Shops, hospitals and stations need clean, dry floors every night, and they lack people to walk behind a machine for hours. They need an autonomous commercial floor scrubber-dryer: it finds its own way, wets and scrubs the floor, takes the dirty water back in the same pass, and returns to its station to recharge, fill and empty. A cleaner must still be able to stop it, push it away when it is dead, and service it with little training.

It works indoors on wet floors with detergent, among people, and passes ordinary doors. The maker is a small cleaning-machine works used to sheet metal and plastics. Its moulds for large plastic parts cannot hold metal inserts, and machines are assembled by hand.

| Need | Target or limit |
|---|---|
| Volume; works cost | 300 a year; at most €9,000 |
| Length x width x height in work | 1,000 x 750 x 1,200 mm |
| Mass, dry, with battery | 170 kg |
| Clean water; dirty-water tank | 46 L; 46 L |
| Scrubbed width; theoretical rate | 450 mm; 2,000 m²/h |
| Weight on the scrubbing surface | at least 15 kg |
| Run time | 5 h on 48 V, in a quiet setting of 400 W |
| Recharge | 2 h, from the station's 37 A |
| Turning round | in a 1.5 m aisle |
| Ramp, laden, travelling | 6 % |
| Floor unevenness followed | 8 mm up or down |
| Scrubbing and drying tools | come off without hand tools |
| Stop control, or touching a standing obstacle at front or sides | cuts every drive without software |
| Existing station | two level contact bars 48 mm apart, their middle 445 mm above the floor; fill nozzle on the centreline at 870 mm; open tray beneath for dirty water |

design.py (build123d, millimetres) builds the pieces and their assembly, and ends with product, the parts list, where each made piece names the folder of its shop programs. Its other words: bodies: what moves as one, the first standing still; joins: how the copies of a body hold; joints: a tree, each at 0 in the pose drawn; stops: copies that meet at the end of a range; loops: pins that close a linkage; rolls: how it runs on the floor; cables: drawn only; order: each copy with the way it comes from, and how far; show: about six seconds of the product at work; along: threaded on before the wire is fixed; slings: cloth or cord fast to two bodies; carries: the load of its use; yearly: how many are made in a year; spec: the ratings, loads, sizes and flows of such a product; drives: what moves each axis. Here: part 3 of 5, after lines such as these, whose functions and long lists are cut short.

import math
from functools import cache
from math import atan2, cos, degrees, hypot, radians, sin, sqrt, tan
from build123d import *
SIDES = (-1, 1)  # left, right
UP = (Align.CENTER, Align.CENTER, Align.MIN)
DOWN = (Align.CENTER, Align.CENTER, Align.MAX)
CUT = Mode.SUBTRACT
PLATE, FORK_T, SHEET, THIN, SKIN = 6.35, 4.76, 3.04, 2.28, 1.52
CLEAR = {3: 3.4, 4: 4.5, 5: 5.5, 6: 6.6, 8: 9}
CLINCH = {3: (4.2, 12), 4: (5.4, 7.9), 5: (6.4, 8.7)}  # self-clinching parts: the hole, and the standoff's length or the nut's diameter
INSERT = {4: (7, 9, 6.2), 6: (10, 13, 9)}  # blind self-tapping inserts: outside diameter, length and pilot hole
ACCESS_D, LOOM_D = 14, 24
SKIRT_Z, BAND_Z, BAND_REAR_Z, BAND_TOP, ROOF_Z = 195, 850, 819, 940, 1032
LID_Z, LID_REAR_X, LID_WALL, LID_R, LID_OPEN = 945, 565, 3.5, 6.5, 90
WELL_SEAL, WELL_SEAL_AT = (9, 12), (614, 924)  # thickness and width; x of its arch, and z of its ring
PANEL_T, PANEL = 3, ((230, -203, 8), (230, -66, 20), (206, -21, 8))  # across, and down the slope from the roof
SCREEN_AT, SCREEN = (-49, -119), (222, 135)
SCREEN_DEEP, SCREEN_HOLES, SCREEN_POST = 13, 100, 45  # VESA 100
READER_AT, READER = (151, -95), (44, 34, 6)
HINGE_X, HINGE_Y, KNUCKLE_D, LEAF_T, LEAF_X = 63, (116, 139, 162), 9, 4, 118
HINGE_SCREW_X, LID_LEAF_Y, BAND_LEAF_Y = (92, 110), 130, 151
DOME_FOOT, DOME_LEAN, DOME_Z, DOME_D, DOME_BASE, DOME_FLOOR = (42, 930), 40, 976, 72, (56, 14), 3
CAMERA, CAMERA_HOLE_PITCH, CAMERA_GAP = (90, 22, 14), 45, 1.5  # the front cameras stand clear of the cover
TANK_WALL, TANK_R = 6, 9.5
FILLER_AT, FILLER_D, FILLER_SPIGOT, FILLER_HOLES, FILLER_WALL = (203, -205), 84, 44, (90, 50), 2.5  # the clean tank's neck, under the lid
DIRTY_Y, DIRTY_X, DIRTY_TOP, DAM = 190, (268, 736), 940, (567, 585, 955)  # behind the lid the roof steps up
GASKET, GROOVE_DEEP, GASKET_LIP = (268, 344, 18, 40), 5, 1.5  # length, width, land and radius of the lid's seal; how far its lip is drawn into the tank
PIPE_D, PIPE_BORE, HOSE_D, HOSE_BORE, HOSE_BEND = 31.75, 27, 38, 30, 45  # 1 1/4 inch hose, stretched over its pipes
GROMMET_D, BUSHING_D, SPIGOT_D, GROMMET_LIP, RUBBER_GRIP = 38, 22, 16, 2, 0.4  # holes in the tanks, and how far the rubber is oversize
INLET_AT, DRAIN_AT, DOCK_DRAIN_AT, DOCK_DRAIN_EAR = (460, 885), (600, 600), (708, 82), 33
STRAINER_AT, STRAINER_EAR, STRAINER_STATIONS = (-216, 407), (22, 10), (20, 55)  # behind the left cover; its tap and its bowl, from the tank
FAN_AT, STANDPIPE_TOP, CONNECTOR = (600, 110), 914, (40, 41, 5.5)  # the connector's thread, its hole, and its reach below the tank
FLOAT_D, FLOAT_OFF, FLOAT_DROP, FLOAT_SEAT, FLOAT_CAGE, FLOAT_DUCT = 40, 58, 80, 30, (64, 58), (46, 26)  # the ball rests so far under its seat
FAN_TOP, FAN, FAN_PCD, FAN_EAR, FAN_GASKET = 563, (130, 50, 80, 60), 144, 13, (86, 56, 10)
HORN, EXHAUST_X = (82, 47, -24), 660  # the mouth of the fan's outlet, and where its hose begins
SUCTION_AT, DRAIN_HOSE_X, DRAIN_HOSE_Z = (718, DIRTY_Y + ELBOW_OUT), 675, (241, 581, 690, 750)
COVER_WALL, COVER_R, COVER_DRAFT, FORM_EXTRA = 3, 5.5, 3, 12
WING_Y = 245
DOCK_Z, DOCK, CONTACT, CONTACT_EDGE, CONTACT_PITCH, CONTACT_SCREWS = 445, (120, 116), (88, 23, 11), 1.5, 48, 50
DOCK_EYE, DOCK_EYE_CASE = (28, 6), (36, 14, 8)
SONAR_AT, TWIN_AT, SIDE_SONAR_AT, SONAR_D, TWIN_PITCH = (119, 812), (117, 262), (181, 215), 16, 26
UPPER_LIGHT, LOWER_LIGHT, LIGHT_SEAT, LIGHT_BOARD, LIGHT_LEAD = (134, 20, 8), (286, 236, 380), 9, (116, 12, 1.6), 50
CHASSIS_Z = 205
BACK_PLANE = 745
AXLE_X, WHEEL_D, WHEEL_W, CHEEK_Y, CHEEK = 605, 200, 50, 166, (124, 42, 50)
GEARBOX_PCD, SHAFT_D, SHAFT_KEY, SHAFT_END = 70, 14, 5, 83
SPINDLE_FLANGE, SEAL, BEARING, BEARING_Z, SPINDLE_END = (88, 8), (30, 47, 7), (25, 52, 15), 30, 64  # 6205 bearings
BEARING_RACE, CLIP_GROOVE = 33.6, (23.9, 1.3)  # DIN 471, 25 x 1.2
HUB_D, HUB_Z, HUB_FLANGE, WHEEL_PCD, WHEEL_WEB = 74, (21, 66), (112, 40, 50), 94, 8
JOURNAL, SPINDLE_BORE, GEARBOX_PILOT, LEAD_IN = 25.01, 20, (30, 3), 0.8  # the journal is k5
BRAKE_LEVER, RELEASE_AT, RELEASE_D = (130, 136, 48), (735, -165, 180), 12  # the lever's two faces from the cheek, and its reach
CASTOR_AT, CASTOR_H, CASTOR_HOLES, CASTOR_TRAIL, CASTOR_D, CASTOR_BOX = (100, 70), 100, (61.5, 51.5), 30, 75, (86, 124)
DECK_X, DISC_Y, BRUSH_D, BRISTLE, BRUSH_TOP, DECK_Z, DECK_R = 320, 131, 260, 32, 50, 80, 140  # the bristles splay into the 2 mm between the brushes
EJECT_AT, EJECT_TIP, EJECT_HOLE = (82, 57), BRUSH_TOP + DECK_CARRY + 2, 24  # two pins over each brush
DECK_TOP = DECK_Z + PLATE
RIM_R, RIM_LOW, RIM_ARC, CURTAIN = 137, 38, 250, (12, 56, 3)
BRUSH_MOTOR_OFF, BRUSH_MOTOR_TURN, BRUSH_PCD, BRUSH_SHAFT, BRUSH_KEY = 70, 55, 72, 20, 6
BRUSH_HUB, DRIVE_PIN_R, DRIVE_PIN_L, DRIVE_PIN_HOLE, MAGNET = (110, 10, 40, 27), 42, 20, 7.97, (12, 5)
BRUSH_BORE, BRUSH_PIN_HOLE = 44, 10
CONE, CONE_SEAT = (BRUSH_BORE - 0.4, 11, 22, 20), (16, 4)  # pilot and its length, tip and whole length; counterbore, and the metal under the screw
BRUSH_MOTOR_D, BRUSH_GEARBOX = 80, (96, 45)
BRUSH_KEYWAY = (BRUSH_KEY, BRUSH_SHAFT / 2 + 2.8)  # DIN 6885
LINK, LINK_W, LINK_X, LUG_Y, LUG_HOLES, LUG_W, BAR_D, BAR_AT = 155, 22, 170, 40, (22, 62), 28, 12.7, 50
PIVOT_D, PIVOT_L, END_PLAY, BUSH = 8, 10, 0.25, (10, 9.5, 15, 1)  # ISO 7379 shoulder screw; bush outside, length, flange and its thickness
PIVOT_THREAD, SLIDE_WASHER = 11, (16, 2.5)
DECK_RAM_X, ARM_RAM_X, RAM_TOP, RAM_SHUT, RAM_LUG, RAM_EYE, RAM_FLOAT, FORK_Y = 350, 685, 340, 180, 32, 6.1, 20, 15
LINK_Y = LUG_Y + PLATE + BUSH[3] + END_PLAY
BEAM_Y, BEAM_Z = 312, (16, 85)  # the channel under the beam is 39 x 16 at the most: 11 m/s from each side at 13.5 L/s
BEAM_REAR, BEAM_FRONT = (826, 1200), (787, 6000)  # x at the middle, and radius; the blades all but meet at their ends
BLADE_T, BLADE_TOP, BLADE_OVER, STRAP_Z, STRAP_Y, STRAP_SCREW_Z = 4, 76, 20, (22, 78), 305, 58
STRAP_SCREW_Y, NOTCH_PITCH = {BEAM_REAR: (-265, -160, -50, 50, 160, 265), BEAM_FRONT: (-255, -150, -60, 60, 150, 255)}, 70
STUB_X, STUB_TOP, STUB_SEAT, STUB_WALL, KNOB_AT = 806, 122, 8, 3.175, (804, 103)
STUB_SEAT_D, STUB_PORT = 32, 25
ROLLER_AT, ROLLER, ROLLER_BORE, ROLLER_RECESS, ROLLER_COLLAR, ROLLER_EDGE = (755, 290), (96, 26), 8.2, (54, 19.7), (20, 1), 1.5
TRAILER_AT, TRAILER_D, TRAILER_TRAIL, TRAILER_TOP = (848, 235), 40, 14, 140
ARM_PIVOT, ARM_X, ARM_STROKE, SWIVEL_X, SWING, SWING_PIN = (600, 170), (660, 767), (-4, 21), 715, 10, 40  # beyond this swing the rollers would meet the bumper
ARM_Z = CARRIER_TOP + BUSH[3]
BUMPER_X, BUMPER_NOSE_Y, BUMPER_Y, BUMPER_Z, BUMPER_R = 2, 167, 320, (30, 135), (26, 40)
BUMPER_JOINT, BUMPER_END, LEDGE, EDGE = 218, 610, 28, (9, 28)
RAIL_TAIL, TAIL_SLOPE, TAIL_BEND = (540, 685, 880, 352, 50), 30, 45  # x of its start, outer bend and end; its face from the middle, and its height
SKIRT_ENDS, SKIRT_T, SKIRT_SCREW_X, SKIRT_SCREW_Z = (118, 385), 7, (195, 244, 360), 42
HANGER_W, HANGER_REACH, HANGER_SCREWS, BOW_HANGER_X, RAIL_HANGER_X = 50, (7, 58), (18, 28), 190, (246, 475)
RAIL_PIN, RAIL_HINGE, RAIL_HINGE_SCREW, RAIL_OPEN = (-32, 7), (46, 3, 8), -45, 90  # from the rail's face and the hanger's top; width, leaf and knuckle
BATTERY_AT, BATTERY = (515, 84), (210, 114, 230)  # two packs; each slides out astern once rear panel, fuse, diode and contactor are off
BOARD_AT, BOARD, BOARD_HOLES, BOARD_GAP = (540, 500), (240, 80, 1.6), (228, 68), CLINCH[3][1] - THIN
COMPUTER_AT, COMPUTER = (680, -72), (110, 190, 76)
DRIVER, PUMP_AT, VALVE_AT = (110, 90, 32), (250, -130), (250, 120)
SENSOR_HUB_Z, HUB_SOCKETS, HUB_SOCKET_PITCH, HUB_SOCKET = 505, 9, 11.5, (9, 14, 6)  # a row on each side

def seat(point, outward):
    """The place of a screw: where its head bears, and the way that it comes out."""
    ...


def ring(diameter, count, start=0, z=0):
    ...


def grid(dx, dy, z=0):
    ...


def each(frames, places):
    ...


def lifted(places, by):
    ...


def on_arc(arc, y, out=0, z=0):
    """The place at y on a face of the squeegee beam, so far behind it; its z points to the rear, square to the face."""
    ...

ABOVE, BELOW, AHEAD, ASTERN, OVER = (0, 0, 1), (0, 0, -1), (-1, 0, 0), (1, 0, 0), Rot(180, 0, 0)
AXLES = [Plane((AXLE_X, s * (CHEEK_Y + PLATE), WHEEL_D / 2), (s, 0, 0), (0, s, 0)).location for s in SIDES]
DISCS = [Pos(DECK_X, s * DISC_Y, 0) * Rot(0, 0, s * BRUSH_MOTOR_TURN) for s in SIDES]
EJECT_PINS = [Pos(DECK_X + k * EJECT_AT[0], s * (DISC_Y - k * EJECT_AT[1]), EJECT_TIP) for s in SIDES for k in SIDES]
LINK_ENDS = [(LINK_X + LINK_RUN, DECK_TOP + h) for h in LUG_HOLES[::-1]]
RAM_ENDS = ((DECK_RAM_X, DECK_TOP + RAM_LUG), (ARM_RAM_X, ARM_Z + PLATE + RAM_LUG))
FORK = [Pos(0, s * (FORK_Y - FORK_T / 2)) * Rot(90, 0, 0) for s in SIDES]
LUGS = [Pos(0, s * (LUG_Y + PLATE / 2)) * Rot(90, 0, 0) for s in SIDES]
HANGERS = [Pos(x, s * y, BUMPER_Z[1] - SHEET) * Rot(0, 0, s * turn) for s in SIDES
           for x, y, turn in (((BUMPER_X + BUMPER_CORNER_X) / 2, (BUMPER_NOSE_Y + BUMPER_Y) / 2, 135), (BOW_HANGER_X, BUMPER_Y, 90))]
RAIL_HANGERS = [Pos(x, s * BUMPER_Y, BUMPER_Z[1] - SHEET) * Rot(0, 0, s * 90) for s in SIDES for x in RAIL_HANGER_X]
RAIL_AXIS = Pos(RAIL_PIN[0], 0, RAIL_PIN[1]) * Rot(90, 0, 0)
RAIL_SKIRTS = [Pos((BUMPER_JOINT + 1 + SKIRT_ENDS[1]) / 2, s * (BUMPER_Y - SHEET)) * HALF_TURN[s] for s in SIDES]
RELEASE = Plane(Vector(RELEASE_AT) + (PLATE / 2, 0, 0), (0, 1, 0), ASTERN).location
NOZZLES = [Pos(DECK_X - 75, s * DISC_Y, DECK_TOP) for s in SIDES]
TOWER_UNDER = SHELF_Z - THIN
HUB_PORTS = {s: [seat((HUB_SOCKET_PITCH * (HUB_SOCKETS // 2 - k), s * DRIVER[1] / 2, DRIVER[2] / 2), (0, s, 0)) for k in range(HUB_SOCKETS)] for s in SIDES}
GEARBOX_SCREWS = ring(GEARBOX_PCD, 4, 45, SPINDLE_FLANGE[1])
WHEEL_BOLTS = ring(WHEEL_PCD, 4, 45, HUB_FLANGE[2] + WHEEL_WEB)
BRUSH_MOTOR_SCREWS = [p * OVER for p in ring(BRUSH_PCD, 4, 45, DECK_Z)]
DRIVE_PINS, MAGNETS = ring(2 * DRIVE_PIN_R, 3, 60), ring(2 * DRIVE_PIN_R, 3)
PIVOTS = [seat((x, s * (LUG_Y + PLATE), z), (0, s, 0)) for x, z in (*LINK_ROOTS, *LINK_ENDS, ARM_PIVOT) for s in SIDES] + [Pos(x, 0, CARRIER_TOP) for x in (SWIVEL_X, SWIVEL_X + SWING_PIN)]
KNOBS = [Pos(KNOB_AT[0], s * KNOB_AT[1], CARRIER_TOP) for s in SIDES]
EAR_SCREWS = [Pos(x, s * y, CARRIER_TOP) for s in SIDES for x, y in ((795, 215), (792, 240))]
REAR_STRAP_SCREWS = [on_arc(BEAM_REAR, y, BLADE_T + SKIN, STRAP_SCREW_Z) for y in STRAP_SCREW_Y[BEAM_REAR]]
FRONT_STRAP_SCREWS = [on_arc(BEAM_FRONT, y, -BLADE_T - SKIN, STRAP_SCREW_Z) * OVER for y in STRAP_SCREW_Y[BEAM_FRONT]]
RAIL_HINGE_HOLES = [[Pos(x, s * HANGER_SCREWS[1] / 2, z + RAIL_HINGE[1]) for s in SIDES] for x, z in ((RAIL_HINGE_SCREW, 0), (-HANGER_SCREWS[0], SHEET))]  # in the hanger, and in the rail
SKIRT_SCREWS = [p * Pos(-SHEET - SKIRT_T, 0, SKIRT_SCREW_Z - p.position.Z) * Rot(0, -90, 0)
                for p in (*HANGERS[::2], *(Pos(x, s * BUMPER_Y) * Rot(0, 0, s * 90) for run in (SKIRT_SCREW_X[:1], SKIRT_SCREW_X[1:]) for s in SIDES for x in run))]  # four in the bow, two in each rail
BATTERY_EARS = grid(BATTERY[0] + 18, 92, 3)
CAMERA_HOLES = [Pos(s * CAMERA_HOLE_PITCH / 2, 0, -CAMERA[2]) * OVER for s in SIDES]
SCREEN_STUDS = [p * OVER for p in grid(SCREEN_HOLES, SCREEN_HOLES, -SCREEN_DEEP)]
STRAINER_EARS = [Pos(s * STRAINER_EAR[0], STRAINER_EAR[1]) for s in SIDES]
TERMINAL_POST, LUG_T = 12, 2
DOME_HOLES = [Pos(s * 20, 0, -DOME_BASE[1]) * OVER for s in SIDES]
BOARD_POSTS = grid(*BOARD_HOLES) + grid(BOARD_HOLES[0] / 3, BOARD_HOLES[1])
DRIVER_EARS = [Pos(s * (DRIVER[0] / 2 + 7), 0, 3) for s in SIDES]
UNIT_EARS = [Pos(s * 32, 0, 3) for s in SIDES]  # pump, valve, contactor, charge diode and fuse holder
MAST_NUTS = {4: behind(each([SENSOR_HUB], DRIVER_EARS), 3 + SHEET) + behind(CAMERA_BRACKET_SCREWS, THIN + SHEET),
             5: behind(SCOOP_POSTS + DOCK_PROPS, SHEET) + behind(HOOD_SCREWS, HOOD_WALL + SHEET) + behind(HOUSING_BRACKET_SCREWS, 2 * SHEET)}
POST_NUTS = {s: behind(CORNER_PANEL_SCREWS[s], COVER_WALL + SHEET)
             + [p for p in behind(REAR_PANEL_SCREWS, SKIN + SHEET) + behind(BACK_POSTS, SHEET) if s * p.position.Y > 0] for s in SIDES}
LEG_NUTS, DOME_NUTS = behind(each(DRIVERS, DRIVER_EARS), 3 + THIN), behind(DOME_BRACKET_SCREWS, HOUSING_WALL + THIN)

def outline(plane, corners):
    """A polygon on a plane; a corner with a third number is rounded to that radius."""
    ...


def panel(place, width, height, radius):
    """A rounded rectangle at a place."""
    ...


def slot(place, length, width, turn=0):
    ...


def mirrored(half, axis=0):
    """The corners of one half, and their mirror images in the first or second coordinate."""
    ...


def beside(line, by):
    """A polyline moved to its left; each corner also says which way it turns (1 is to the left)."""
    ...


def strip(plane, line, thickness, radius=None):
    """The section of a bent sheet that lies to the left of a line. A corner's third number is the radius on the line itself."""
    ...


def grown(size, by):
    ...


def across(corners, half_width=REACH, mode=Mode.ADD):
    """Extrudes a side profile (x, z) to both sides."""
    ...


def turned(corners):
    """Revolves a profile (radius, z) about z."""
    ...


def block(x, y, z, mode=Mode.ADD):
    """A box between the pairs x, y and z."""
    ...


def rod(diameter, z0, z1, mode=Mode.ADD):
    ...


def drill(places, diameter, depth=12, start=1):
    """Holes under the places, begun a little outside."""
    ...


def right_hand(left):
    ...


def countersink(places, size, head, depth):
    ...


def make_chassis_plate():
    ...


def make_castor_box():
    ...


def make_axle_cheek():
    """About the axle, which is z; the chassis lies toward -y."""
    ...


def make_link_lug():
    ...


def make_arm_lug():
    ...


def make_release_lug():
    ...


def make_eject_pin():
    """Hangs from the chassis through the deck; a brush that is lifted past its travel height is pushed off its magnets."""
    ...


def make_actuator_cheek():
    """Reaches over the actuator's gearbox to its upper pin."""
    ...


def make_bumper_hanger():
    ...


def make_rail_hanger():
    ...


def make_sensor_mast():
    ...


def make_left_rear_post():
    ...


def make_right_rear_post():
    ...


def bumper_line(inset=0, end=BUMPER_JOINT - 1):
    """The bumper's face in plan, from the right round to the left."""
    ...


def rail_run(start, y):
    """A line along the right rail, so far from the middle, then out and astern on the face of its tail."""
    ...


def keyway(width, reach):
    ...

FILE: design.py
# ---------------------------------------------------------------- brush deck
def make_deck_plate():
    with BuildPart() as plate:
        with BuildSketch(Plane.XY.offset(DECK_Z)):
            with Locations(*((DECK_X, s * DISC_Y) for s in SIDES)):
                Circle(DECK_R)
            with Locations((DECK_X, 0)):
                Rectangle(160, 2 * DISC_Y)
        extrude(amount=PLATE)
        drill(lifted(DISCS, DECK_TOP), 41)
        drill(each(DISCS, BRUSH_MOTOR_SCREWS), CLEAR[6])
        drill(NOZZLES, 6)
        drill([Pos(p.position.X - 1.5, p.position.Y, DECK_TOP) for p in EJECT_PINS], EJECT_HOLE)  # the deck swings a little astern as it rises
    return plate.part


def curved(radius, thickness, z, angle):
    """A strip rolled to an inside radius about z, evenly to both sides of +x."""
    revolve(outline(Plane.XZ.rotated((0, 0, -angle / 2)), [(radius, z[0]), (radius + thickness, z[0]), (radius + thickness, z[1]), (radius, z[1])]), Axis.Z, angle)


def make_deck_rim():
    with BuildPart() as rim:
        curved(RIM_R, THIN, (RIM_LOW, DECK_Z), RIM_ARC)
    return rim.part


def make_splash_curtain():
    with BuildPart() as curtain:
        curved(RIM_R + THIN, CURTAIN[2], CURTAIN[:2], RIM_ARC)
    return curtain.part


def make_deck_link():
    with BuildPart() as link:
        extrude(slot(Pos(LINK / 2, 0), LINK + LINK_W, LINK_W), PLATE / 2, both=True)
        drill([Pos(x, 0, PLATE / 2) for x in (0, LINK)], BUSH[0])
    return link.part


def make_link_bar():
    with BuildPart() as bar:
        rod(BAR_D, -LINK_Y, LINK_Y)
    return bar.part


def make_brush_hub():
    with BuildPart() as hub:
        flange, thick, boss, high = BRUSH_HUB
        turned([(BRUSH_SHAFT / 2, 0), (flange / 2, 0), (flange / 2, thick), (boss / 2, thick), (boss / 2, high - LEAD_IN), (boss / 2 - LEAD_IN, high),
                (BRUSH_SHAFT / 2 + LEAD_IN, high), (BRUSH_SHAFT / 2, high - LEAD_IN)])
        keyway(*BRUSH_KEYWAY)
        drill(lifted(DRIVE_PINS, thick), DRIVE_PIN_HOLE)
        drill([p * OVER for p in MAGNETS], MAGNET[0] + 0.1, MAGNET[1])
    return hub.part


def make_hub_cone():
    """Holds the hub on its shaft. Lowered over a brush, it centres it from 10 mm aside; the hub then turns until its pins drop in."""
    with BuildPart() as cone:
        (pilot, land, tip, length), (recess, web) = CONE, CONE_SEAT
        turned([(CLEAR[8] / 2, 0), (pilot / 2, 0), (pilot / 2, -land), (tip / 2, -length), (recess / 2, -length), (recess / 2, -web), (CLEAR[8] / 2, -web)])
    return cone.part


# ---------------------------------------------------------------- squeegee
def beam_plan():
    with BuildSketch(Plane.XY.offset(BEAM_Z[0])) as plan:
        with Locations((BEAM_REAR[0] - BEAM_REAR[1], 0)):
            Circle(BEAM_REAR[1])
        with Locations((BEAM_FRONT[0] - BEAM_FRONT[1], 0)):
            Circle(BEAM_FRONT[1], mode=CUT)
        with Locations((BEAM_FRONT[0], 0)):
            Rectangle(200, 2 * BEAM_Y, mode=Mode.INTERSECT)
    return plan.sketch


def make_squeegee_beam():
    """Its underside roofs the low channel between the blades, and the port reaches down to it."""
    with BuildPart() as beam:
        low, top = BEAM_Z
        extrude(beam_plan(), top - low)
        drill([Pos(STUB_X, 0, top)], STUB_SEAT_D, STUB_SEAT)
        drill([Pos(STUB_X, 0, top)], STUB_PORT, top - low)
        drill(lifted(KNOBS, -PLATE), 6, 15)
        drill(lifted(EAR_SCREWS, -PLATE), 5, 14)
        drill(lifted(REAR_STRAP_SCREWS + FRONT_STRAP_SCREWS, -BLADE_T - SKIN), 5, 10)
    return beam.part


def make_suction_stub():
    with BuildPart() as stub:
        rod(PIPE_D, 0, STUB_TOP - BEAM_Z[1] + STUB_SEAT)
        rod(PIPE_D - 2 * STUB_WALL, 0, STUB_TOP, CUT)
    return stub.part


# Blades and straps: the beam's face, how far behind it the strip begins, its thickness, its edges, and half its span
STRIPS = {"rear blade": (BEAM_REAR, 0, BLADE_T, (0, BLADE_TOP), BEAM_Y + BLADE_OVER),
          "front blade": (BEAM_FRONT, -BLADE_T, BLADE_T, (0, BLADE_TOP), BEAM_Y + BLADE_OVER),
          "rear strap": (BEAM_REAR, BLADE_T, SKIN, STRAP_Z, STRAP_Y),
          "front strap": (BEAM_FRONT, -BLADE_T - SKIN, SKIN, STRAP_Z, STRAP_Y)}
BLADE_NOTCHES, BLADE_NOTCH = [NOTCH_PITCH * k for k in range(-4, 5)], (6, 8)


def squeegee_strip(name):
    """About the centre of its curve."""
    arc, out, thickness, z, half = STRIPS[name]
    centred = (arc[1], arc[1])
    with BuildPart() as part:
        curved(arc[1] + out, thickness, z, 2 * degrees(math.asin(half / arc[1])))
        drill([on_arc(centred, y, out + thickness, STRAP_SCREW_Z) for y in STRAP_SCREW_Y[arc]], CLEAR[5])
        if name == "front blade":  # water passes under the notches
            with Locations(*(on_arc(centred, y) for y in BLADE_NOTCHES)):
                Box(2 * BLADE_NOTCH[1], BLADE_NOTCH[0], 20, mode=CUT)
    return part.part


def make_rear_blade():
    return squeegee_strip("rear blade")


def make_front_blade():
    return squeegee_strip("front blade")


def make_rear_strap():
    return squeegee_strip("rear strap")


def make_front_strap():
    return squeegee_strip("front strap")


def make_squeegee_ear():
    """Carries a guard roller and a castor; it is turned over for the left side."""
    with BuildPart() as ear:
        extrude(outline(Plane.XY, [(738, 305, 14), (775, 308, 10), (812, 256, 10), (864, 250, 14), (864, 220, 14), (800, 202, 8), (776, 202, 8), (738, 272, 14)]), PLATE / 2, both=True)
        drill([Pos(*ROLLER_AT, PLATE / 2)], 6)
        drill([Pos(*TRAILER_AT, PLATE / 2)], CLEAR[8])
        drill([Pos(p.position.X, p.position.Y, PLATE / 2) for p in EAR_SCREWS[2:]], CLEAR[5])
    return ear.part


def make_guard_roller():
    with BuildPart() as roller:
        r, high, bore, (recess, hub), (collar, lift), edge = ROLLER[0] / 2, ROLLER[1], ROLLER_BORE / 2, ROLLER_RECESS, ROLLER_COLLAR, ROLLER_EDGE
        turned([(bore, 0), (collar / 2, 0), (collar / 2, lift), (r - edge, lift), (r, lift + edge), (r, high - edge), (r - edge, high), (recess / 2, high), (recess / 2, hub), (bore, hub)])
    return roller.part


def make_squeegee_carrier():
    with BuildPart() as carrier:
        x, y = KNOB_AT
        half = [(SWIVEL_X - 16, 16, 10), (SWIVEL_X + 30, 44, 20), (x - 14, y + 16, 10), (x + 14, y + 16, 10), (x + 14, y - 16, 10), (x - 10, y - 22, 10), (x - 30, 34, 15)]
        extrude(outline(Plane.XY.offset(BEAM_Z[1]), mirrored(half, 1)), PLATE)
        for knob_place in KNOBS:  # open astern: a squeegee that snags pulls out together with its knobs
            extrude(slot(knob_place * Pos(15, 0), 30 + CLEAR[6], CLEAR[6]), -PLATE, mode=CUT)
        drill(PIVOTS[-2:], 6)
    return carrier.part


def make_squeegee_arm():
    with BuildPart() as arm:
        (x, z), (x0, x1), half, high = ARM_PIVOT, ARM_X, LINK_Y + PLATE, ARM_Z + 56
        extrude(strip(Plane.YZ.offset(x - 20), [(-half, z + 20), (-half, ARM_Z), (half, ARM_Z), (half, z + 20)], PLATE), x1 - x + 20, dir=ASTERN)
        across([(x0, ARM_Z - 1), (x1, ARM_Z - 1), (x1, ARM_Z + 26, 8), (x0 + 30, high, 20), (x - 9, z + 19, 12), (x - 20, z - 11, 12), (x0 - 10, ARM_Z + 43, 12), (x0, ARM_Z + 17)], mode=Mode.INTERSECT)
        drill(lifted(PIVOTS[8:11], PLATE + BUSH[3]), BUSH[0], PLATE + 1)
        drill([seat((ARM_RAM_X, half, RAM_ENDS[1][1]), (0, 1, 0))], ACCESS_D, 2 * half)
        half_turn = SWING - degrees(0.2 / SWING_PIN)
        with BuildSketch(Plane.XY.offset(ARM_Z)):  # its ends stop the swing
            SlotArc(CenterArc((SWIVEL_X, 0), SWING_PIN, -half_turn, 2 * half_turn), PIVOT_D + 0.4)
        extrude(amount=PLATE, mode=CUT)
    return arm.part


# ---------------------------------------------------------------- contacts and boards
def make_charging_contact():
    with BuildPart() as contact:
        extrude(slot(Pos(), *CONTACT[:2]), CONTACT[2])
        chamfer(contact.edges().group_by(Axis.Z)[-1], CONTACT_EDGE)
        drill([Pos(s * CONTACT_SCREWS / 2, 0) * OVER for s in SIDES], 5, 7.5)
        drill([OVER], 6, 8.5)
    return contact.part


def make_light_board():
    with BuildPart() as board:
        Box(*LIGHT_BOARD, align=UP)
    return board.part


def make_distribution_board():
    with BuildPart() as board:
        Box(*BOARD, align=UP)
        drill(lifted(BOARD_POSTS, BOARD[2]), 3.2)
    return board.part


# ---------------------------------------------------------------- bought: fasteners
@cache
def screw(d, length, head, high, style="cap"):
    """The origin is the face that bears on the work."""
    r, h = d / 2, head / 2
    tip = [(0, -length), (0.77 * r, -length), (r, 0.12 * d - length)] if style != "pan" else [(0, -length), (0.2 * r, -length), (r, 0.8 * d - length)]
    top = {"cap": [(r, 0), (h, 0), (h, 0.9 * high), (0.9 * h, high), (0, high)],
           "button": [(r, 0), (h, 0), (h, 0.15 * high), (0.9 * h, 0.4 * high), (0.42 * h, high), (0, high)],
           "pan": [(r, 0), (h, 0), (h, 0.58 * high), (0.66 * h, high), (0, high)],
           "flat": [(r, r - h), (h, 0), (0, 0)], "hex": [(r, 0), (0, 0)]}[style]
    with BuildPart() as part:
        turned(tip + top)
        with BuildSketch(Plane.XY.offset(0 if style == "hex" else high)):
            RegularPolygon(h if style == "hex" else 0.4 * d if style == "cap" else 0.3 * d, 6, major_radius=False)
        extrude(amount=high if style == "hex" else -0.5 * (high or 0.8 * d), mode=Mode.ADD if style == "hex" else CUT)
    return part.part


def cap_screw(d, length):  # ISO 4762
    return screw(d, length, {3: 5.5, 4: 7, 5: 8.5, 6: 10, 8: 13}[d], d)


def button_screw(d, length):  # ISO 7380
    return screw(d, length, {3: 5.7, 4: 7.6, 5: 9.5, 6: 10.5, 8: 14}[d], 0.55 * d, "button")


def tapping_screw(d, length):
    return screw(d, length, 1.9 * d, 0.83 * d, "pan")


@cache
def shoulder_screw(d, length, thread, reach):  # ISO 7379
    with BuildPart() as part:
        head, high = {6: (10, 4.5), 8: (13, 5.5)}[d]
        turned([(0, -reach), (thread / 2 - 0.6, -reach), (thread / 2, 0.6 - reach), (thread / 2, 0), (d / 2 - 0.02, 0), (d / 2 - 0.02, length), (head / 2, length), (head / 2, length + high), (0, length + high)])
        with BuildSketch(Plane.XY.offset(length + high)):
            RegularPolygon(d / 4, 6, major_radius=False)
        extrude(amount=-3, mode=CUT)
    return part.part


@cache
def nut(d, flats, high, collar=0):
    with BuildPart() as part:
        with BuildSketch():
            RegularPolygon(flats / 2, 6, major_radius=False)
        extrude(amount=high)
        if collar:
            rod(flats - 0.5, high, high + collar)
        rod(d, 0, high + collar, CUT)
    return part.part


@cache
def sleeve(outer, bore, length, flange=0, thick=0):
    """A plain ring from z = 0 up, or a bush whose flange lies on z = 0."""
    with BuildPart() as part:
        rod(outer, 0, length)
        if flange:
            rod(flange, 0, thick)
        if bore:
            rod(bore, 0, length, CUT)
    return part.part


def grommet(hole, bore, wall):
    """Its lip lies on z = 0, and its barb springs out behind the wall."""
    with BuildPart() as part:
        outer, inner, barb = hole / 2 + RUBBER_GRIP, bore / 2 - RUBBER_GRIP, -wall - 0.5
        turned([(inner, GROMMET_LIP), (hole / 2 + 3, GROMMET_LIP), (hole / 2 + 3, 0), (outer, 0), (outer, barb), (hole / 2 + 1, barb), (hole / 2, barb - 2), (inner, barb - 2)])
    return part.part


def edge_trim(size, wall):
    """Lines a window in a sheet whose face is z = 0."""
    with BuildPart() as lining:
        for by, z, high in ((3, 0, 1.5), (0.3, -wall, wall), (3, -wall - 1.5, 1.5)):
            extrude(panel(Pos(0, 0, z), *grown(size, by), size[2] + by), high)
        extrude(panel(Pos(), *grown(size, -1.5), size[2] - 1.5), 2 * wall, both=True, mode=CUT)
    return lining.part


@cache
def clinch_nut(d):
    with BuildPart() as part:
        shank, body = CLINCH[d]
        turned([(d / 2, -0.9), (shank / 2, -0.9), (shank / 2, 0), (body / 2, 0), (body / 2, 2), (d / 2, 2)])
    return part.part


@cache
def standoff(d, flats, length, stud):
    with BuildPart() as part:
        with BuildSketch():
            RegularPolygon(flats / 2, 6, major_radius=False)
        extrude(amount=length)
        rod(d, -stud, 0)
        rod(d, length - min(length - 1.5, 12), length, CUT)
    return part.part


@cache
def blind_insert(d):
    with BuildPart() as part:
        outer, length, _ = INSERT[d]
        rod(outer, -length, 0)
        rod(d, 1 - length, 0, CUT)
    return part.part


def knob(diameter, hub, high, lobes):
    with BuildPart() as part:
        rod(hub, 0, high)
        rod(diameter, high / 2, high)
        with Locations(*ring(diameter + 6, lobes, z=high / 2)):
            Cylinder(6, high, align=UP, mode=CUT)
    return part.part


def make_set_screw():
    with BuildPart() as part:
        turned([(0, -6), (1.9, -6), (2.5, -5.4), (2.5, 0), (0, 0)])
        with BuildSketch():
            RegularPolygon(1.25, 6, major_radius=False)
        extrude(amount=-2.3, mode=CUT)
    return part.part


def make_clamp_knob():
    with BuildPart() as part:
        add(knob(32, 14, 30, 7))
        rod(6, -16, 0)
    return part.part


def make_height_knob():
    with BuildPart() as part:
        add(knob(38, 16, 24, 7))
        rod(8, 0, 12, CUT)
    return part.part


# ---------------------------------------------------------------- bought: running gear and drives
def make_traction_gearbox():
    with BuildPart() as case:
        turned([(0, -PLATE - 58), (41, -PLATE - 58), (41, -PLATE - 14), (43, -PLATE - 14), (43, -PLATE), (14.97, -PLATE), (14.97, 2.5), (0, 2.5)])
        rod(SHAFT_D + 0.2, -30, 3, CUT)
        drill(lifted(GEARBOX_SCREWS, -SPINDLE_FLANGE[1] - PLATE), 6, 15, 0)
    return case.part


def make_traction_motor():
    with BuildPart() as motor:
        rod(78, -PLATE - 58, -PLATE - 120)
        with Locations(*ring(80, 16, z=-PLATE - 89)):
            Box(6, 4, 50, mode=CUT)
    return motor.part


def make_traction_brake():
    with BuildPart() as brake:
        rod(68, -PLATE - 120, -PLATE - 149)
        block((-4, 4), (-BRAKE_LEVER[2], -30), [-PLATE - z for z in BRAKE_LEVER[:2]])  # release lever
    return brake.part


def make_brake_release():
    """Pulled and twisted, it draws the levers of both brakes together, and the machine can be pushed."""
    with BuildPart() as handle:
        add(panel_unit([(9, 0), (9, 4), (3, 4), (3, 24), (0, 24)], RELEASE_D, 24))
        extrude(slot(Pos(0, 0, 24), 44, 12), 9)
        fillet(handle.edges().group_by(Axis.Z)[-1], 3)
    return handle.part


def make_traction_encoder():
    with BuildPart() as encoder:
        rod(48, -PLATE - 149, -PLATE - 161)
    return encoder.part


def make_traction_shaft():
    with BuildPart() as shaft:
        rod(SHAFT_D - 0.02, -29.8, SHAFT_END)
        block((0, SHAFT_D / 2 + 2), (0.01 - SHAFT_KEY / 2, SHAFT_KEY / 2 - 0.01), (HUB_Z[1] + 1, SHAFT_END - 1))
    return shaft.part


def make_drive_wheel():
    with BuildPart() as wheel:
        r, web, mid = WHEEL_D / 2, HUB_FLANGE[2], BEARING_Z + BEARING[2]
        z0, z1 = mid - WHEEL_W / 2, mid + WHEEL_W / 2
        turned([(HUB_D / 2 + 0.05, web), (r - 22, web, 4), (r - 20, z0), (r, z0, 6), (r, z1, 6), (r - 20, z1), (r - 22, web + WHEEL_WEB, 4), (HUB_D / 2 + 0.05, web + WHEEL_WEB)])
        drill(WHEEL_BOLTS, CLEAR[8])
    return wheel.part


def make_circlip():
    with BuildPart() as clip:
        rod(29, 0, 1.2)
        rod(CLIP_GROOVE[0], 0, 1.2, CUT)
        block((0, 20), (-1, 1), (0, 2), CUT)
    return clip.part


@cache
def castor_fork(top, race, trail, axle_z, hub, pin, gauge):
    """A crown, two legs and the axle; the wheel trails toward +x."""
    with BuildPart() as fork:
        with BuildSketch(Plane.XZ):
            with Locations((trail, axle_z)):
                Circle(1.3 * pin)
            with Locations((0, top - 3)):
                Rectangle(race, 6)
            make_hull()
        extrude(amount=hub / 2 + gauge, both=True)
        block((-race, 2 * race), (-hub / 2, hub / 2), (axle_z - race, top - gauge), CUT)
        rod(race, top, top + 4)
        rod(pin + 2.2, top - gauge, top + 4, CUT)
        with Locations(Pos(trail, 0, axle_z) * Rot(90, 0, 0)):
            Cylinder(pin / 2, hub + 2 * gauge + pin)
    return fork.part


@cache
def castor_wheel(diameter, width, hub, pin):
    with BuildPart() as wheel:
        r, w = diameter / 2, width / 2
        turned(mirrored([(pin / 2 + 0.1, hub / 2 - 0.2), (pin, hub / 2 - 0.2), (pin, w / 2), (0.66 * r, w / 2), (0.7 * r, w), (r, w, 3)], 1))
    return wheel.part


def make_castor_plate():
    with BuildPart() as plate:
        extrude(panel(Pos(), 77, 67, 6), -2.5)
        drill(grid(*CASTOR_HOLES), 8.2)
        turned([(0, -2.5), (18, -2.5), (23, -7.4), (5, -7.4), (5, -14.1), (7.4, -14.1), (5, -16.5), (0, -16.5)])
    return plate.part


def make_trailer_stem():
    with BuildPart() as stem:
        turned([(0, 44), (5, 44), (5, 46.4), (3.5, 46.4), (3.5, 52.1), (12, 52.1), (12, 56), (4, 56), (4, TRAILER_TOP - 12), (0, TRAILER_TOP - 12)])
    return stem.part


def make_brush_gearbox():
    with BuildPart() as case:
        width, high = BRUSH_GEARBOX
        extrude(slot(Pos(BRUSH_MOTOR_OFF / 2, 0, DECK_TOP), BRUSH_MOTOR_OFF + width, width), high)
        fillet(case.edges().group_by(Axis.Z)[-1], 6)
        rod(40, DECK_Z, DECK_TOP)
        rod(28.2, DECK_Z, DECK_TOP + 30, CUT)
        drill(lifted(BRUSH_MOTOR_SCREWS, -PLATE), 6, 14, 0)
    return case.part


def make_brush_motor():
    with BuildPart() as motor:
        with Locations((BRUSH_MOTOR_OFF, 0, DECK_TOP + BRUSH_GEARBOX[1])):
            rod(BRUSH_MOTOR_D, 0, 112)
            rod(44, 112, 122)  # Hall sensors
        fillet(motor.edges().filter_by(GeomType.CIRCLE).group_by(Axis.Z)[1].sort_by(SortBy.RADIUS)[-1], 4)
    return motor.part


def make_brush_shaft():
    with BuildPart() as shaft:
        shoulder = BRUSH_TOP + BRUSH_HUB[3]
        rod(28, shoulder, DECK_TOP + 29.8)
        rod(BRUSH_SHAFT - 0.02, BRUSH_TOP + 1, shoulder)
        block((0, BRUSH_SHAFT / 2 + 2.5), (0.01 - BRUSH_KEY / 2, BRUSH_KEY / 2 - 0.01), (BRUSH_TOP + 4, shoulder - 3))
        rod(8, BRUSH_TOP, BRUSH_TOP + 19, CUT)
    return shaft.part


def make_disc_brush():
    with BuildPart() as brush:
        r = BRUSH_D / 2
        trough = [(84, BRUSH_TOP), (84, BRUSH_TOP - 10), (66, BRUSH_TOP - 10), (62, BRUSH_TOP)]  # under the nozzle
        turned([(55, 0), (r, 0), (r - 8, BRISTLE), (r - 4, BRISTLE), (r - 4, BRUSH_TOP, 3), *trough, (BRUSH_BORE / 2, BRUSH_TOP), (BRUSH_BORE / 2, BRISTLE), (58, BRISTLE)])
        with Locations(*ring(BRUSH_D - 30, 24)):  # gaps between the rows of tufts
            Box(130, 4, BRISTLE - 1, align=UP, mode=CUT)
        drill(lifted(DRIVE_PINS, BRUSH_TOP), BRUSH_PIN_HOLE, 20)
        rod(BRUSH_HUB[0], BRUSH_TOP - 2, BRUSH_TOP, CUT)
        drill(ring(154, 6, 30, BRUSH_TOP), 12, BRUSH_TOP - BRISTLE + 1)  # water runs through these
    return brush.part


def make_brush_plate():
    with BuildPart() as plate:
        rod(BRUSH_HUB[0], BRUSH_TOP - 2, BRUSH_TOP)
        rod(BRUSH_BORE, 0, BRUSH_TOP, CUT)
        drill(lifted(DRIVE_PINS, BRUSH_TOP), BRUSH_PIN_HOLE)
    return plate.part


def make_actuator_housing():
    """The upper pin is the origin, and the rod points to +z."""
    with BuildPart() as housing:
        extrude(slot(Pos(-19, 0, 14), 82, 44), 30)
        fillet(housing.edges().group_by(Axis.Z)[0] + housing.edges().group_by(Axis.Z)[-1], 2.5)
        block((-10, 10), (-10, 10), (0, 16))
        with Locations(Rot(90, 0, 0)):
            Cylinder(10, 20)
            Cylinder(3.2, 20, mode=CUT)
        rod(33, 44, RAM_SHUT - 31)
        rod(36, RAM_SHUT - 31, RAM_SHUT - 17)
        rod(20.3, 42, RAM_SHUT, CUT)
        with Locations((-38, 0, 0)):
            rod(34, 44, 102)
            rod(10, 3, 14)
    return housing.part


def make_actuator_rod():
    with BuildPart() as ram:
        turned([(0, 44), (10, 44), (10, RAM_SHUT + 8), (8, RAM_SHUT + 10), (0, RAM_SHUT + 10)])
        with Locations(Pos(0, 0, RAM_SHUT) * Rot(90, 0, 0)):
            Cylinder(3.2, 20, mode=CUT)
    return ram.part


def make_fan_housing():
    with BuildPart() as housing:
        wide, high, motor, long = FAN
        turned([(0, -high - long), (motor / 2, -high - long, 5), (motor / 2, -high), (wide / 2, -high), (wide / 2, 0, 4), (17, 0), (17, -2), (wide / 2 - 2, -2), (wide / 2 - 2, 4 - high),
                (5.05, 4 - high), (5.05, -high - 40), (0, -high - 40)])
        ears = ring(FAN_PCD, 3, z=TOWER_UNDER - FAN_TOP)
        with Locations(*ears):
            Cylinder(8, FAN_EAR, align=DOWN)
        drill(ears, CLEAR[5], FAN_EAR)
        mouth = seat(HORN, ASTERN)
        with Locations(mouth):
            Cylinder(PIPE_D / 2, HORN[0], align=DOWN)
            Cylinder(PIPE_BORE / 2, HORN[0], align=DOWN, mode=CUT)
            with GridLocations(9, 0, 2, 1):  # guard over the outlet
                Box(1.5, PIPE_BORE + 1, 2, align=DOWN)
        rod(wide - 4, 4 - high, -2, CUT)
        with GridLocations(8, 0, 3, 1):  # guard over the inlet
            Box(1.5, 40, 2, align=DOWN)
    return housing.part


def make_fan_impeller():
    with BuildPart() as impeller:
        wide, high = FAN[:2]
        rod(10, -high - 39.8, -24)
        rod(wide - 14, -26, -24)
        with Locations(*(p * Rot(0, 0, 35) for p in ring(74, 9, z=-24))):
            Box(40, 1.5, 18, align=UP)
    return impeller.part


# ---------------------------------------------------------------- bought: water parts
def hose_path(points):
    with BuildLine() as path:
        FilletPolyline(*points, radius=HOSE_BEND)
    return path.wire()


def hose(points, ribbed):
    """A 1 1/4 inch hose along the points, with ribs over the given stretches of its length."""
    path = hose_path(points)
    with BuildPart() as part:
        with BuildSketch(Plane(path @ 0, z_dir=path % 0)):
            Circle(HOSE_D / 2 - 1.5)
            Circle(HOSE_BORE / 2, mode=CUT)
        sweep(path=path)
        ribs = [Plane(path @ (s / path.length), z_dir=path % (s / path.length)).location * Pos(0, 0, -2.5) for a, b in ribbed for s in range(a, b, 10)]
        add([place * sleeve(HOSE_D, HOSE_D - 4.4, 5) for place in ribs])
    return part.part


HOSE_ON = 24  # from an elbow's corner to the end of its hose
SUCTION_PATH = [(STUB_X, 0, BEAM_Z[1] + 8), (STUB_X, 0, 176), (STUB_X - 14, 110, 176), (BACK_PLANE, SUCTION_AT[1], 135), (*SUCTION_AT, 198), (*SUCTION_AT, 800), (SUCTION_AT[0] - 85, SUCTION_AT[1], INLET_AT[1]),
                (INLET_AT[0] + HOSE_ON, SUCTION_AT[1], INLET_AT[1])]
DRAIN_Y = WING_Y + COVER_WALL + HOSE_D / 2 + 1.5
DRAIN_PATH = [(DRAIN_HOSE_X, -DRAIN_Y, DRAIN_HOSE_Z[3]), (DRAIN_HOSE_X, -DRAIN_Y, DRAIN_HOSE_Z[0]), (DRAIN_AT[0], -SUCTION_AT[1], DRAIN_HOSE_Z[0]), (DRAIN_AT[0], -SUCTION_AT[1], DRAIN_AT[1] - HOSE_ON)]


def make_suction_hose():
    return hose(SUCTION_PATH, [(44, 300)])


def make_drain_hose():
    """Its smooth end is soft: it is pinched shut while the plug is drawn and the hose is aimed."""
    low, smooth, cuff, top = DRAIN_HOSE_Z
    with BuildPart() as part:
        add(hose(DRAIN_PATH, [(top - smooth, top - low + 10)]))
        add(Pos(DRAIN_HOSE_X, -DRAIN_Y, cuff) * sleeve(HOSE_D + 2, PIPE_D + 1, top - cuff))
    return part.part


def make_hose_clamp():
    with BuildPart() as clamp:
        r = HOSE_D / 2 - 1.5
        rod(2 * r + 1.2, 0, 7)
        block((r - 1, r + 4), (-3, 3), (0, 7))  # the ear, as pinched
        block((r - 1, r + 3.4), (-2.4, 2.4), (0, 7), CUT)
        rod(2 * r, 0, 7, CUT)
    return clamp.part


def make_float_ball():
    with BuildPart() as ball:
        Sphere(FLOAT_D / 2)
    return ball.part


def make_drain_cap():
    with BuildPart() as cap:
        rod(HOSE_D + 2, 0, 12)
        rod(PIPE_D, -14, 0)
        with Locations(Pos(24, 0, -12) * Rot(90, 0, 0)):  # pull loop
            Cylinder(24, 8)
            Cylinder(19, 8, mode=CUT)
        with Locations((0, 0, -14)):
            Cylinder(HOSE_D / 2 + 3, 60, align=DOWN, mode=CUT)
        add(Pos(0, 0, -14) * sleeve(HOSE_D + 6, PIPE_D, 14), mode=CUT)
    return cap.part


def make_hose_clip():
    """The drain hose is parked in it; it stands on the floor of the groove."""
    with BuildPart() as clip:
        r, centre = HOSE_D / 2 - 1.5, DRAIN_Y - WING_Y - COVER_WALL
        block((-14, 22), (-7, 7), (0, 2))
        with Locations(Pos(0, 0, centre) * Rot(90, 0, 0)):
            Cylinder(r + 2, 14)
            Cylinder(r, 14, mode=CUT)
        block((-30, 30), (-8, 8), (centre + 8, 60), CUT)
    return clip.part


def box_unit(size, ears, hole):
    """A cased unit on a flat foot with screw holes."""
    with BuildPart() as unit:
        extrude(panel(Pos(), size[0], size[1], 4), size[2])
        chamfer(unit.edges().group_by(Axis.Z)[-1], 2)
        reach = [max(abs(tuple(p.position)[k]) for p in ears) + 7 for k in (0, 1)]
        extrude(panel(Pos(), 2 * reach[0], 2 * max(reach[1], 12), 4), 3)
        drill(ears, hole)
    return unit.part


def barbed(places, length=14):
    """Barbed nipples; the tubes end at their tips"""
    with Locations(*places):
        Cylinder(4, length, align=UP)
    drill(lifted(places, length), 5, length, 0)


def make_water_pump():
    with BuildPart() as pump:
        add(box_unit((48, 44, 56), UNIT_EARS, CLEAR[5]))
        with Locations(Pos(0, -20, 30) * Rot(90, 0, 0)):
            Cylinder(21, 62, align=UP)
        barbed([seat((s * 12, 22, 40), (0, 1, 0)) for s in SIDES])
    return pump.part


def make_water_valve():
    with BuildPart() as valve:
        add(box_unit((44, 30, 28), UNIT_EARS, CLEAR[5]))
        rod(28, 28, 62)
        barbed([seat((x, y, 15), (0, y, 0)) for x, y in ((0, -15), (-12, 15), (12, 15))])
    return valve.part


def make_strainer():
    """Its tap shuts the tank off while the bowl is unscrewed, or empties it through the first nipple."""
    with BuildPart() as strainer:
        tap, bowl = STRAINER_STATIONS
        turned([(0, -11), (SPIGOT_D / 2, -11), (SPIGOT_D / 2, 0), (13, 0), (13, bowl + 13), (0, bowl + 13)])
        extrude(slot(Pos(0, STRAINER_EAR[1]), 2 * STRAINER_EAR[0] + 14, 14), 3)
        with Locations(*STRAINER_EARS):
            rod(10, -GROMMET_LIP, 0)
        with Locations(seat((0, -8, bowl), (0, -1, 0))):
            rod(40, 0, 14)
            rod(36, 14, 56)
        block((-24, 0), (-4, 4), (tap - 4, tap + 4))
        block((-30, -24), (-30, 4), (tap - 4, tap + 4))  # lever
        barbed([seat((0, -12, tap), (0, -1, 0)), seat((12, 0, bowl), ASTERN)])
        rod(10, -11, bowl, CUT)
        drill(lifted(STRAINER_EARS, 3), CLEAR[4])
    return strainer.part


SPIGOT_BARB = [(SPIGOT_D / 2, -14), (SPIGOT_D / 2 + 0.8, -10.5), (SPIGOT_D / 2, -10.5), (SPIGOT_D / 2, 0)]  # it springs out behind the bushing


def make_tank_elbow():
    with BuildPart() as fitting:
        turned([(5, -14), *SPIGOT_BARB, (13, 0), (13, 4), (9, 4), (9, 33), (0, 33), (0, 29), (5, 29)])
        with Locations(Pos(0, 0, 24) * Rot(0, 90, 0)):
            Cylinder(7, 26, align=UP)
            Cylinder(4.5, 26, align=UP, mode=CUT)
    return fitting.part


def make_dock_drain_valve():
    """Its flange is bolted under the shelf."""
    with BuildPart() as valve:
        flange = THIN - GROMMET_LIP
        rod(PIPE_D, -11, 0)
        rod(36, 0, 60)
        rod(19, 60, 78)
        extrude(slot(Pos(0, 0, flange), 2 * DOCK_DRAIN_EAR + 16, 36, 90), 3)
        block((12, 34), (-20, 20), (16, 56))  # gearmotor of the ball
        rod(15, -11, 28, CUT)
        rod(15, 34, 78, CUT)
        drill([Pos(0, s * DOCK_DRAIN_EAR, flange + 3) for s in SIDES], CLEAR[5], 3)
    return valve.part

def make_tank_connector():
    """Its flange and washer lie on the tank's floor; the standpipe is cemented in its bore."""
    with BuildPart() as connector:
        r, reach = CONNECTOR[0] / 2, CONNECTOR[2]
        turned([(PIPE_D / 2 + 0.05, -reach), (r, -reach), (r, TANK_WALL), (r + 8, TANK_WALL), (r + 8, TANK_WALL + 5), (r, TANK_WALL + 5), (r, TANK_WALL + 26), (PIPE_D / 2 + 0.05, TANK_WALL + 26)])
    return connector.part


def make_filler_cap():
    """A sunk plug with a bar to pull it by, and a vent."""
    with BuildPart() as cap:
        r = FILLER_D / 2 - FILLER_WALL
        turned([(0, -16), (r - 1, -16), (r + 0.3, -12), (r + 0.3, 0), (FILLER_D / 2, 0), (FILLER_D / 2, 1.5), (r - 3, 1.5), (r - 3, -13), (0, -13)])
        block((-3, 3), (2 - r, r - 2), (-13, 1.5))
        drill([Pos(r / 2, 0, -13)], 2)
    return cap.part


def make_lid_gasket():
    """Its back is pressed into the lid's groove and its heel lands on the tank. The thin lip gives under the lid's own weight, and the vacuum then draws it down."""
    with BuildPart() as gasket:
        land, tank = GASKET[2], DIRTY_TOP - LID_Z
        back = [(0.3, 0), (0.3, GROOVE_DEEP - 1), (-1, GROOVE_DEEP), (1 - land, GROOVE_DEEP), (-land - 0.3, GROOVE_DEEP - 1), (-land - 0.3, 0)]
        heel, lip = [(1 - land, tank), (5 - land, tank), (6 - land, 0)], [(7.5 - land, 0), (-1.5, tank - GASKET_LIP), (0, tank - GASKET_LIP), (9.5 - land, 0)]
        sweep(outline(Plane.XZ.shift_origin((GASKET[0] / 2, 0, 0)), back + heel + lip), panel(Pos(), *GASKET[:2], GASKET[3]).wire())
    return gasket.part


def make_well_seal():
    """Stretched round the recovery tank's front and sides and over its back, and squeezed by the top housing, it keeps rinse water out of the well."""
    with BuildPart() as seal:
        (thick, wide), (x, z) = WELL_SEAL, WELL_SEAL_AT
        for mode, by, radius in ((Mode.ADD, thick, 14), (CUT, 0, TANK_R)):
            half = DIRTY_Y + by
            extrude(outline(Plane.XY.offset(z), mirrored([(DIRTY_X[0] - by, half, radius), (x + wide / 2, half)], 1)), wide / 2, both=True, mode=mode)
            extrude(outline(Plane.YZ.offset(x), mirrored([(half, z), (half, DAM[2] + by, radius)])), wide / 2, both=True, mode=mode)
    return seal.part


def make_level_switch():
    with BuildPart() as switch:
        turned([(0, -45), (7.5, -45), (7.5, -18), (4, -18), (4, -14), *SPIGOT_BARB, (12, 0), (12, 5), (0, 5)])
    return switch.part


def make_level_sensor():
    with BuildPart() as sensor:
        turned([(0, -6), (2, -6), (2, -14), *SPIGOT_BARB, (12, 0), (12, 26), (0, 26)])
    return sensor.part


def make_nozzle():
    with BuildPart() as nozzle:
        add(standoff(6, 10, 6, 8))
        rod(8, 0, 20)
        rod(3, -8, 20, CUT)
    return nozzle.part


# ---------------------------------------------------------------- bought: bumper trim, hinges, sensors and electrics
def make_bow_edge():
    with BuildPart() as edge:
        extrude(outline(Plane.XY.offset(BUMPER_Z[0]), [(x, y, r * (0 < k < 5)) for k, (x, y, r) in enumerate(bumper_line(-EDGE[0]))]), EDGE[1], dir=ABOVE)
        fillet(edge.edges().filter_by(lambda e: e.center().X < BUMPER_JOINT - 2 and abs((e % 0.5).Z) < 0.1), 7)
        extrude(outline(Plane.XY, [(x, y, r * (0 < k < 5)) for k, (x, y, r) in enumerate(bumper_line(end=BUMPER_END))]), BUMPER_Z[1], dir=ABOVE, mode=CUT)
    return edge.part


def make_rail_edge():
    """Follows the rail and its tail; it is turned over for the left side."""
    with BuildPart() as edge:
        run, ends = rail_run(BUMPER_JOINT, BUMPER_Y), [(RAIL_TAIL[2], 0), (BUMPER_JOINT, 0)]
        face = [(x, y, (TAIL_BEND - k * EDGE[0]) * abs(k)) for x, y, k in beside(run, EDGE[0])]
        extrude(outline(Plane.XY.offset(-EDGE[1] / 2), face + ends), EDGE[1], dir=ABOVE)
        fillet(edge.edges().filter_by(lambda e: e.center().Y > BUMPER_Y and abs((e % 0.5).Z) < 0.1), 7)
        extrude(outline(Plane.XY, run + ends), EDGE[1], both=True, mode=CUT)
    return edge.part


def skirt(line):
    extrude(strip(Plane.XY.offset(BUMPER_Z[0]), line, SKIRT_T), 20, dir=ABOVE)
    extrude(strip(Plane.XY.offset(BUMPER_Z[0]), line, SKIRT_T - 2), BUMPER_Z[0] - 2, dir=BELOW)


def make_rail_skirt_brush():
    with BuildPart() as brush:
        half = (SKIRT_ENDS[1] - BUMPER_JOINT - 1) / 2
        skirt([(half, 0), (-half, 0)])
        drill([RAIL_SKIRTS[1].inverse() * p for p in SKIRT_SCREWS[6:]], CLEAR[3])
    return brush.part


@cache
def make_left_skirt_brush():
    with BuildPart() as brush:
        skirt([(BUMPER_X + SHEET, -SKIRT_ENDS[0], 0), *bumper_line(SHEET)[3:]])
        drill(SKIRT_SCREWS[:4:2], CLEAR[3])
    return brush.part


def make_right_skirt_brush():
    return right_hand(make_left_skirt_brush())


def make_rail_hinge_base():
    """On a rail hanger, whose top is z = 0."""
    with BuildPart() as base:
        (width, leaf, knuckle), (x, z) = RAIL_HINGE, RAIL_PIN
        block((RAIL_HINGE_SCREW - 6, x + knuckle / 2 - 0.5), (-width / 2, width / 2), (0, leaf))
        for s in SIDES:
            with Locations(RAIL_AXIS * Pos(0, 0, s * (width / 3 + 0.1))):
                Cylinder(knuckle / 2 - 0.5, width / 3 - 0.2)
                with Locations((0, -z / 2)):
                    Box(knuckle - 1, z, width / 3 - 0.2)
        with Locations(RAIL_AXIS):
            Cylinder(2, width)
        drill(RAIL_HINGE_HOLES[0], CLEAR[4], leaf)
    return base.part


def make_rail_hinge_leaf():
    """Its tab lands on the base when the rail is open."""
    with BuildPart() as part:
        (width, leaf, knuckle), (x, z) = RAIL_HINGE, RAIL_PIN
        block((1 - LEDGE, 7 - HANGER_SCREWS[0]), (-width / 2, width / 2), (SHEET, SHEET + leaf))
        block((x, 1 - LEDGE), (-width / 6, width / 6), (SHEET + 0.5, SHEET + leaf))
        block((x - z + leaf, x), (-width / 6, width / 6), (z + 1, z + 9))
        with Locations(RAIL_AXIS):
            Cylinder(knuckle / 2 - 0.2, width / 3)
            Cylinder(2.02, width, mode=CUT)
        drill(RAIL_HINGE_HOLES[1], CLEAR[4], leaf)
    return part.part


def hinge_leaf(s, fixed):
    """About the pin; the lid's leaf lies inboard, and stands against the base's bar when the lid is open."""
    inner, outer = (s * (y - HINGE_Y[1]) for y in HINGE_Y[::2])
    r, reach = KNUCKLE_D / 2, LEAF_X - HINGE_X
    along = lambda y0, y1: Pos(0, (y0 + y1) / 2, 0) * Rot(90, 0, 0)
    with BuildPart() as leaf:
        y = (s * 0.2, outer) if fixed else (inner, -s * 0.2)
        with Locations(along(*y)):
            Cylinder(r, abs(y[1] - y[0]))
        if fixed:
            low = BAND_TOP - LID_Z
            block((0, reach), y, (low, low + LEAF_T))
            block((-LEAF_T, 0), y, (0, r + LEAF_T))
            block((-LEAF_T, 0), (inner, outer), (r + 0.3, r + LEAF_T))
            with Locations(along(inner, s * 1)):
                Cylinder(2.5, abs(inner) + 1)
            drill([Pos(x - HINGE_X, s * (BAND_LEAF_Y - HINGE_Y[1]), 0) for x in HINGE_SCREW_X], 4)
        else:
            block((0, reach), y, (-LEAF_T, 0))
            with Locations(along(*y)):
                Cylinder(2.52, abs(y[1] - y[0]), mode=CUT)
            countersink([Pos(x - HINGE_X, s * (LID_LEAF_Y - HINGE_Y[1]), -LEAF_T) * OVER for x in HINGE_SCREW_X], 4, 9, LEAF_T)
    return leaf.part


def make_docking_eye():
    with BuildPart() as eye:
        extrude(panel(Pos(), *DOCK_EYE_CASE[:2], 2), -DOCK_EYE_CASE[2])
        extrude(slot(Pos(), *grown(DOCK_EYE, -0.2)), COVER_WALL - 1)
    return eye.part


def make_depth_camera():
    with BuildPart() as camera:
        extrude(panel(Pos(), *CAMERA[:2], 6), -CAMERA[2])
        drill([Pos(x, 0) for x in (-26, -8, 10, 26)], 9, 1)
        drill(CAMERA_HOLES, 3, 5, 0)
    return camera.part


def make_dome_lidar():
    with BuildPart() as dome:
        rod(DOME_BASE[0], -DOME_BASE[1], 0)
        rod(DOME_D, 0, DOME_D / 2 + 4)
        fillet(dome.edges().group_by(Axis.Z)[-1], DOME_D / 2 - 1)
        drill(DOME_HOLES, 4, 8, 0)
    return dome.part


def make_planar_lidar():
    with BuildPart() as lidar:
        extrude(panel(Pos(), 60, 60, 8), 32)
        turned([(0, 32), (27, 32), (25, 62, 4), (0, 62)])
        drill([Pos(0, s * 20) * OVER for s in SIDES], 3, 7, 0)
    return lidar.part


def sonar(length, width, eyes):
    with BuildPart() as part:
        extrude(panel(Pos(), width, length, width / 2 - 1), 2)
        with Locations(*eyes):
            rod(SONAR_D, -14, 0)
        drill(lifted(eyes, 2), SONAR_D - 3, 1)
    return part.part


def make_touchscreen():
    with BuildPart() as screen:
        Box(*SCREEN, PANEL_T - 0.5, align=UP)
        Box(SCREEN[0] + 10, SCREEN[1] + 10, SCREEN_DEEP, align=DOWN)
        drill(SCREEN_STUDS, 4, 8, 0)
    return screen.part


def panel_unit(head, thread, deep):
    """A round unit for a panel hole: the profile of its head, then its threaded barrel."""
    with BuildPart() as unit:
        turned([(0, -deep), (thread / 2 - 1, -deep), (thread / 2 - 1, -14), (thread / 2, -14), (thread / 2, 0), *head])
    return unit.part


def make_stop_head():
    with BuildPart() as head:
        turned([(0, 0), (9, 0), (9, 3), (22, 3, 1.5), (22, 22, 4), (0, 22)])
    return head.part


def make_key_switch():
    with BuildPart() as switch:
        add(panel_unit([(15, 0), (15, 7), (13, 9), (0, 9)], 22, 42))
        block((-1, 1), (-4, 4), (9, 18))
        extrude(panel(Plane.YZ.location * Pos(0, 26), 22, 18, 6), 1, both=True)
    return switch.part


def make_battery():
    with BuildPart() as pack:
        add(box_unit(BATTERY, BATTERY_EARS, CLEAR[6]))
        block((BATTERY[0] / 2, BATTERY[0] / 2 + 16), (-36, 36), (168, 200))  # keyed power sockets
    return pack.part


def make_computer():
    """Drawn foot down; it hangs under the shelf."""
    with BuildPart() as computer:
        add(box_unit(COMPUTER, grid(COMPUTER[0] - 30, COMPUTER[1] + 16, 3), CLEAR[5]))
        with Locations((0, 0, COMPUTER[2])):
            with GridLocations(0, 12, 1, 14):
                Box(COMPUTER[0], 6, 30, mode=CUT)  # fins
        with Locations((COMPUTER[0] / 2, 0, 26)):
            with GridLocations(0, 22, 1, 7):
                Box(16, 15, 12, mode=CUT)  # sockets
    return computer.part


def make_driver():
    with BuildPart() as driver:
        add(box_unit(DRIVER, DRIVER_EARS, CLEAR[4]))
        with Locations((0, 0, DRIVER[2])):
            with GridLocations(10, 0, 9, 1):
                Box(5, DRIVER[1], 16, mode=CUT)
    return driver.part


def make_sensor_hub():
    with BuildPart() as hub:
        add(box_unit(DRIVER, DRIVER_EARS, CLEAR[4]))
        with Locations(*(Pos(port.position) for s in SIDES for port in HUB_PORTS[s])):
            Box(HUB_SOCKET[0], 2 * HUB_SOCKET[2], HUB_SOCKET[1], mode=CUT)
    return hub.part


def make_card_reader():
    with BuildPart() as reader:
        extrude(panel(Pos(), *READER[:2], 3), -READER[2])
    return reader.part


def make_cable_lug():
    with BuildPart() as terminal:
        extrude(slot(Pos(4, 0), 19, 11), LUG_T)
        with Locations(Pos(11.5, 0, 3.4) * Rot(0, 90, 0)):
            Cylinder(3.4, 9, align=UP)
        rod(6.4, 0, LUG_T, CUT)
    return terminal.part


def make_breaker():
    with BuildPart() as breaker:
        block((-19.9, 19.9), (-31.9, 31.9), (-42, 0))
        block((-23, 23), (-35, 35), (0, 2))
        block((-8, 8), (-4, 10), (2, 7))
        for s in SIDES:  # catches behind the panel
            block((s * 19.9, s * 20.6), (-8, 8), (-SKIN - 4, -SKIN))
    return breaker.part


if __name__ == "__main__":
    pivot, bush = shoulder_screw(PIVOT_D, PIVOT_L, 6, PIVOT_THREAD), sleeve(BUSH[0], PIVOT_D + 0.02, *BUSH[1:])
    m4, m5, m6 = button_screw(4, 10), button_screw(5, 10), button_screw(6, 12)
    lock_nut, insert = nut(5, 8, 4.7, 1.5), blind_insert(6)
    assembly = Compound(children=[
        # Welded frame
        Pos() * make_chassis_plate(),  # Chassis plate-1
        Pos() * make_castor_box(),  # Castor box-1
        *[p * make_axle_cheek() for p in AXLES],  # Axle cheek
        *[p * make_link_lug() for p in each([Pos(LINK_X, 0, CHASSIS_Z) * OVER, Pos(LINK_ENDS[0][0], 0, DECK_TOP)], LUGS)],  # Link lug
        *[p * make_arm_lug() for p in each([Pos(ARM_PIVOT[0], 0, CHASSIS_Z) * OVER], LUGS)],  # Arm lug
        *[p * make_actuator_cheek() for p in each([Pos(x, 0, RAM_TOP) for x, _ in RAM_ENDS], FORK)],  # Actuator cheek
        *[p * make_bumper_hanger() for p in HANGERS],  # Bumper hanger
        *[p * make_rail_hanger() for p in RAIL_HANGERS],  # Rail hanger
        *[p * make_eject_pin() for p in EJECT_PINS],  # Eject pin
        Pos(*RELEASE_AT[:2], CHASSIS_Z) * OVER * Rot(0, 0, 90) * Rot(90, 0, 0) * make_release_lug(),  # Release lug-1
        Pos() * make_sensor_mast(),  # Sensor mast-1
        Pos() * make_left_rear_post(),  # Left rear post-1
        Pos() * make_right_rear_post(),  # Right rear post-1
        *[p * clinch_nut(5) for p in MAST_NUTS[5] + POST_NUTS[-1] + POST_NUTS[1]],  # Frame nut
        *[p * clinch_nut(4) for p in MAST_NUTS[4] + LEG_NUTS + DOME_NUTS],  # Bracket nut
        # Drive wheels and castors
        *[p * make_traction_gearbox() for p in AXLES],  # Traction gearbox
        *[p * make_traction_motor() for p in AXLES],  # Traction motor
        *[p * make_traction_brake() for p in AXLES],  # Traction brake
        *[p * make_traction_encoder() for p in AXLES],  # Traction encoder
        *[p * make_traction_shaft() for p in AXLES],  # Traction shaft
        RELEASE * make_brake_release(),  # Brake release-1
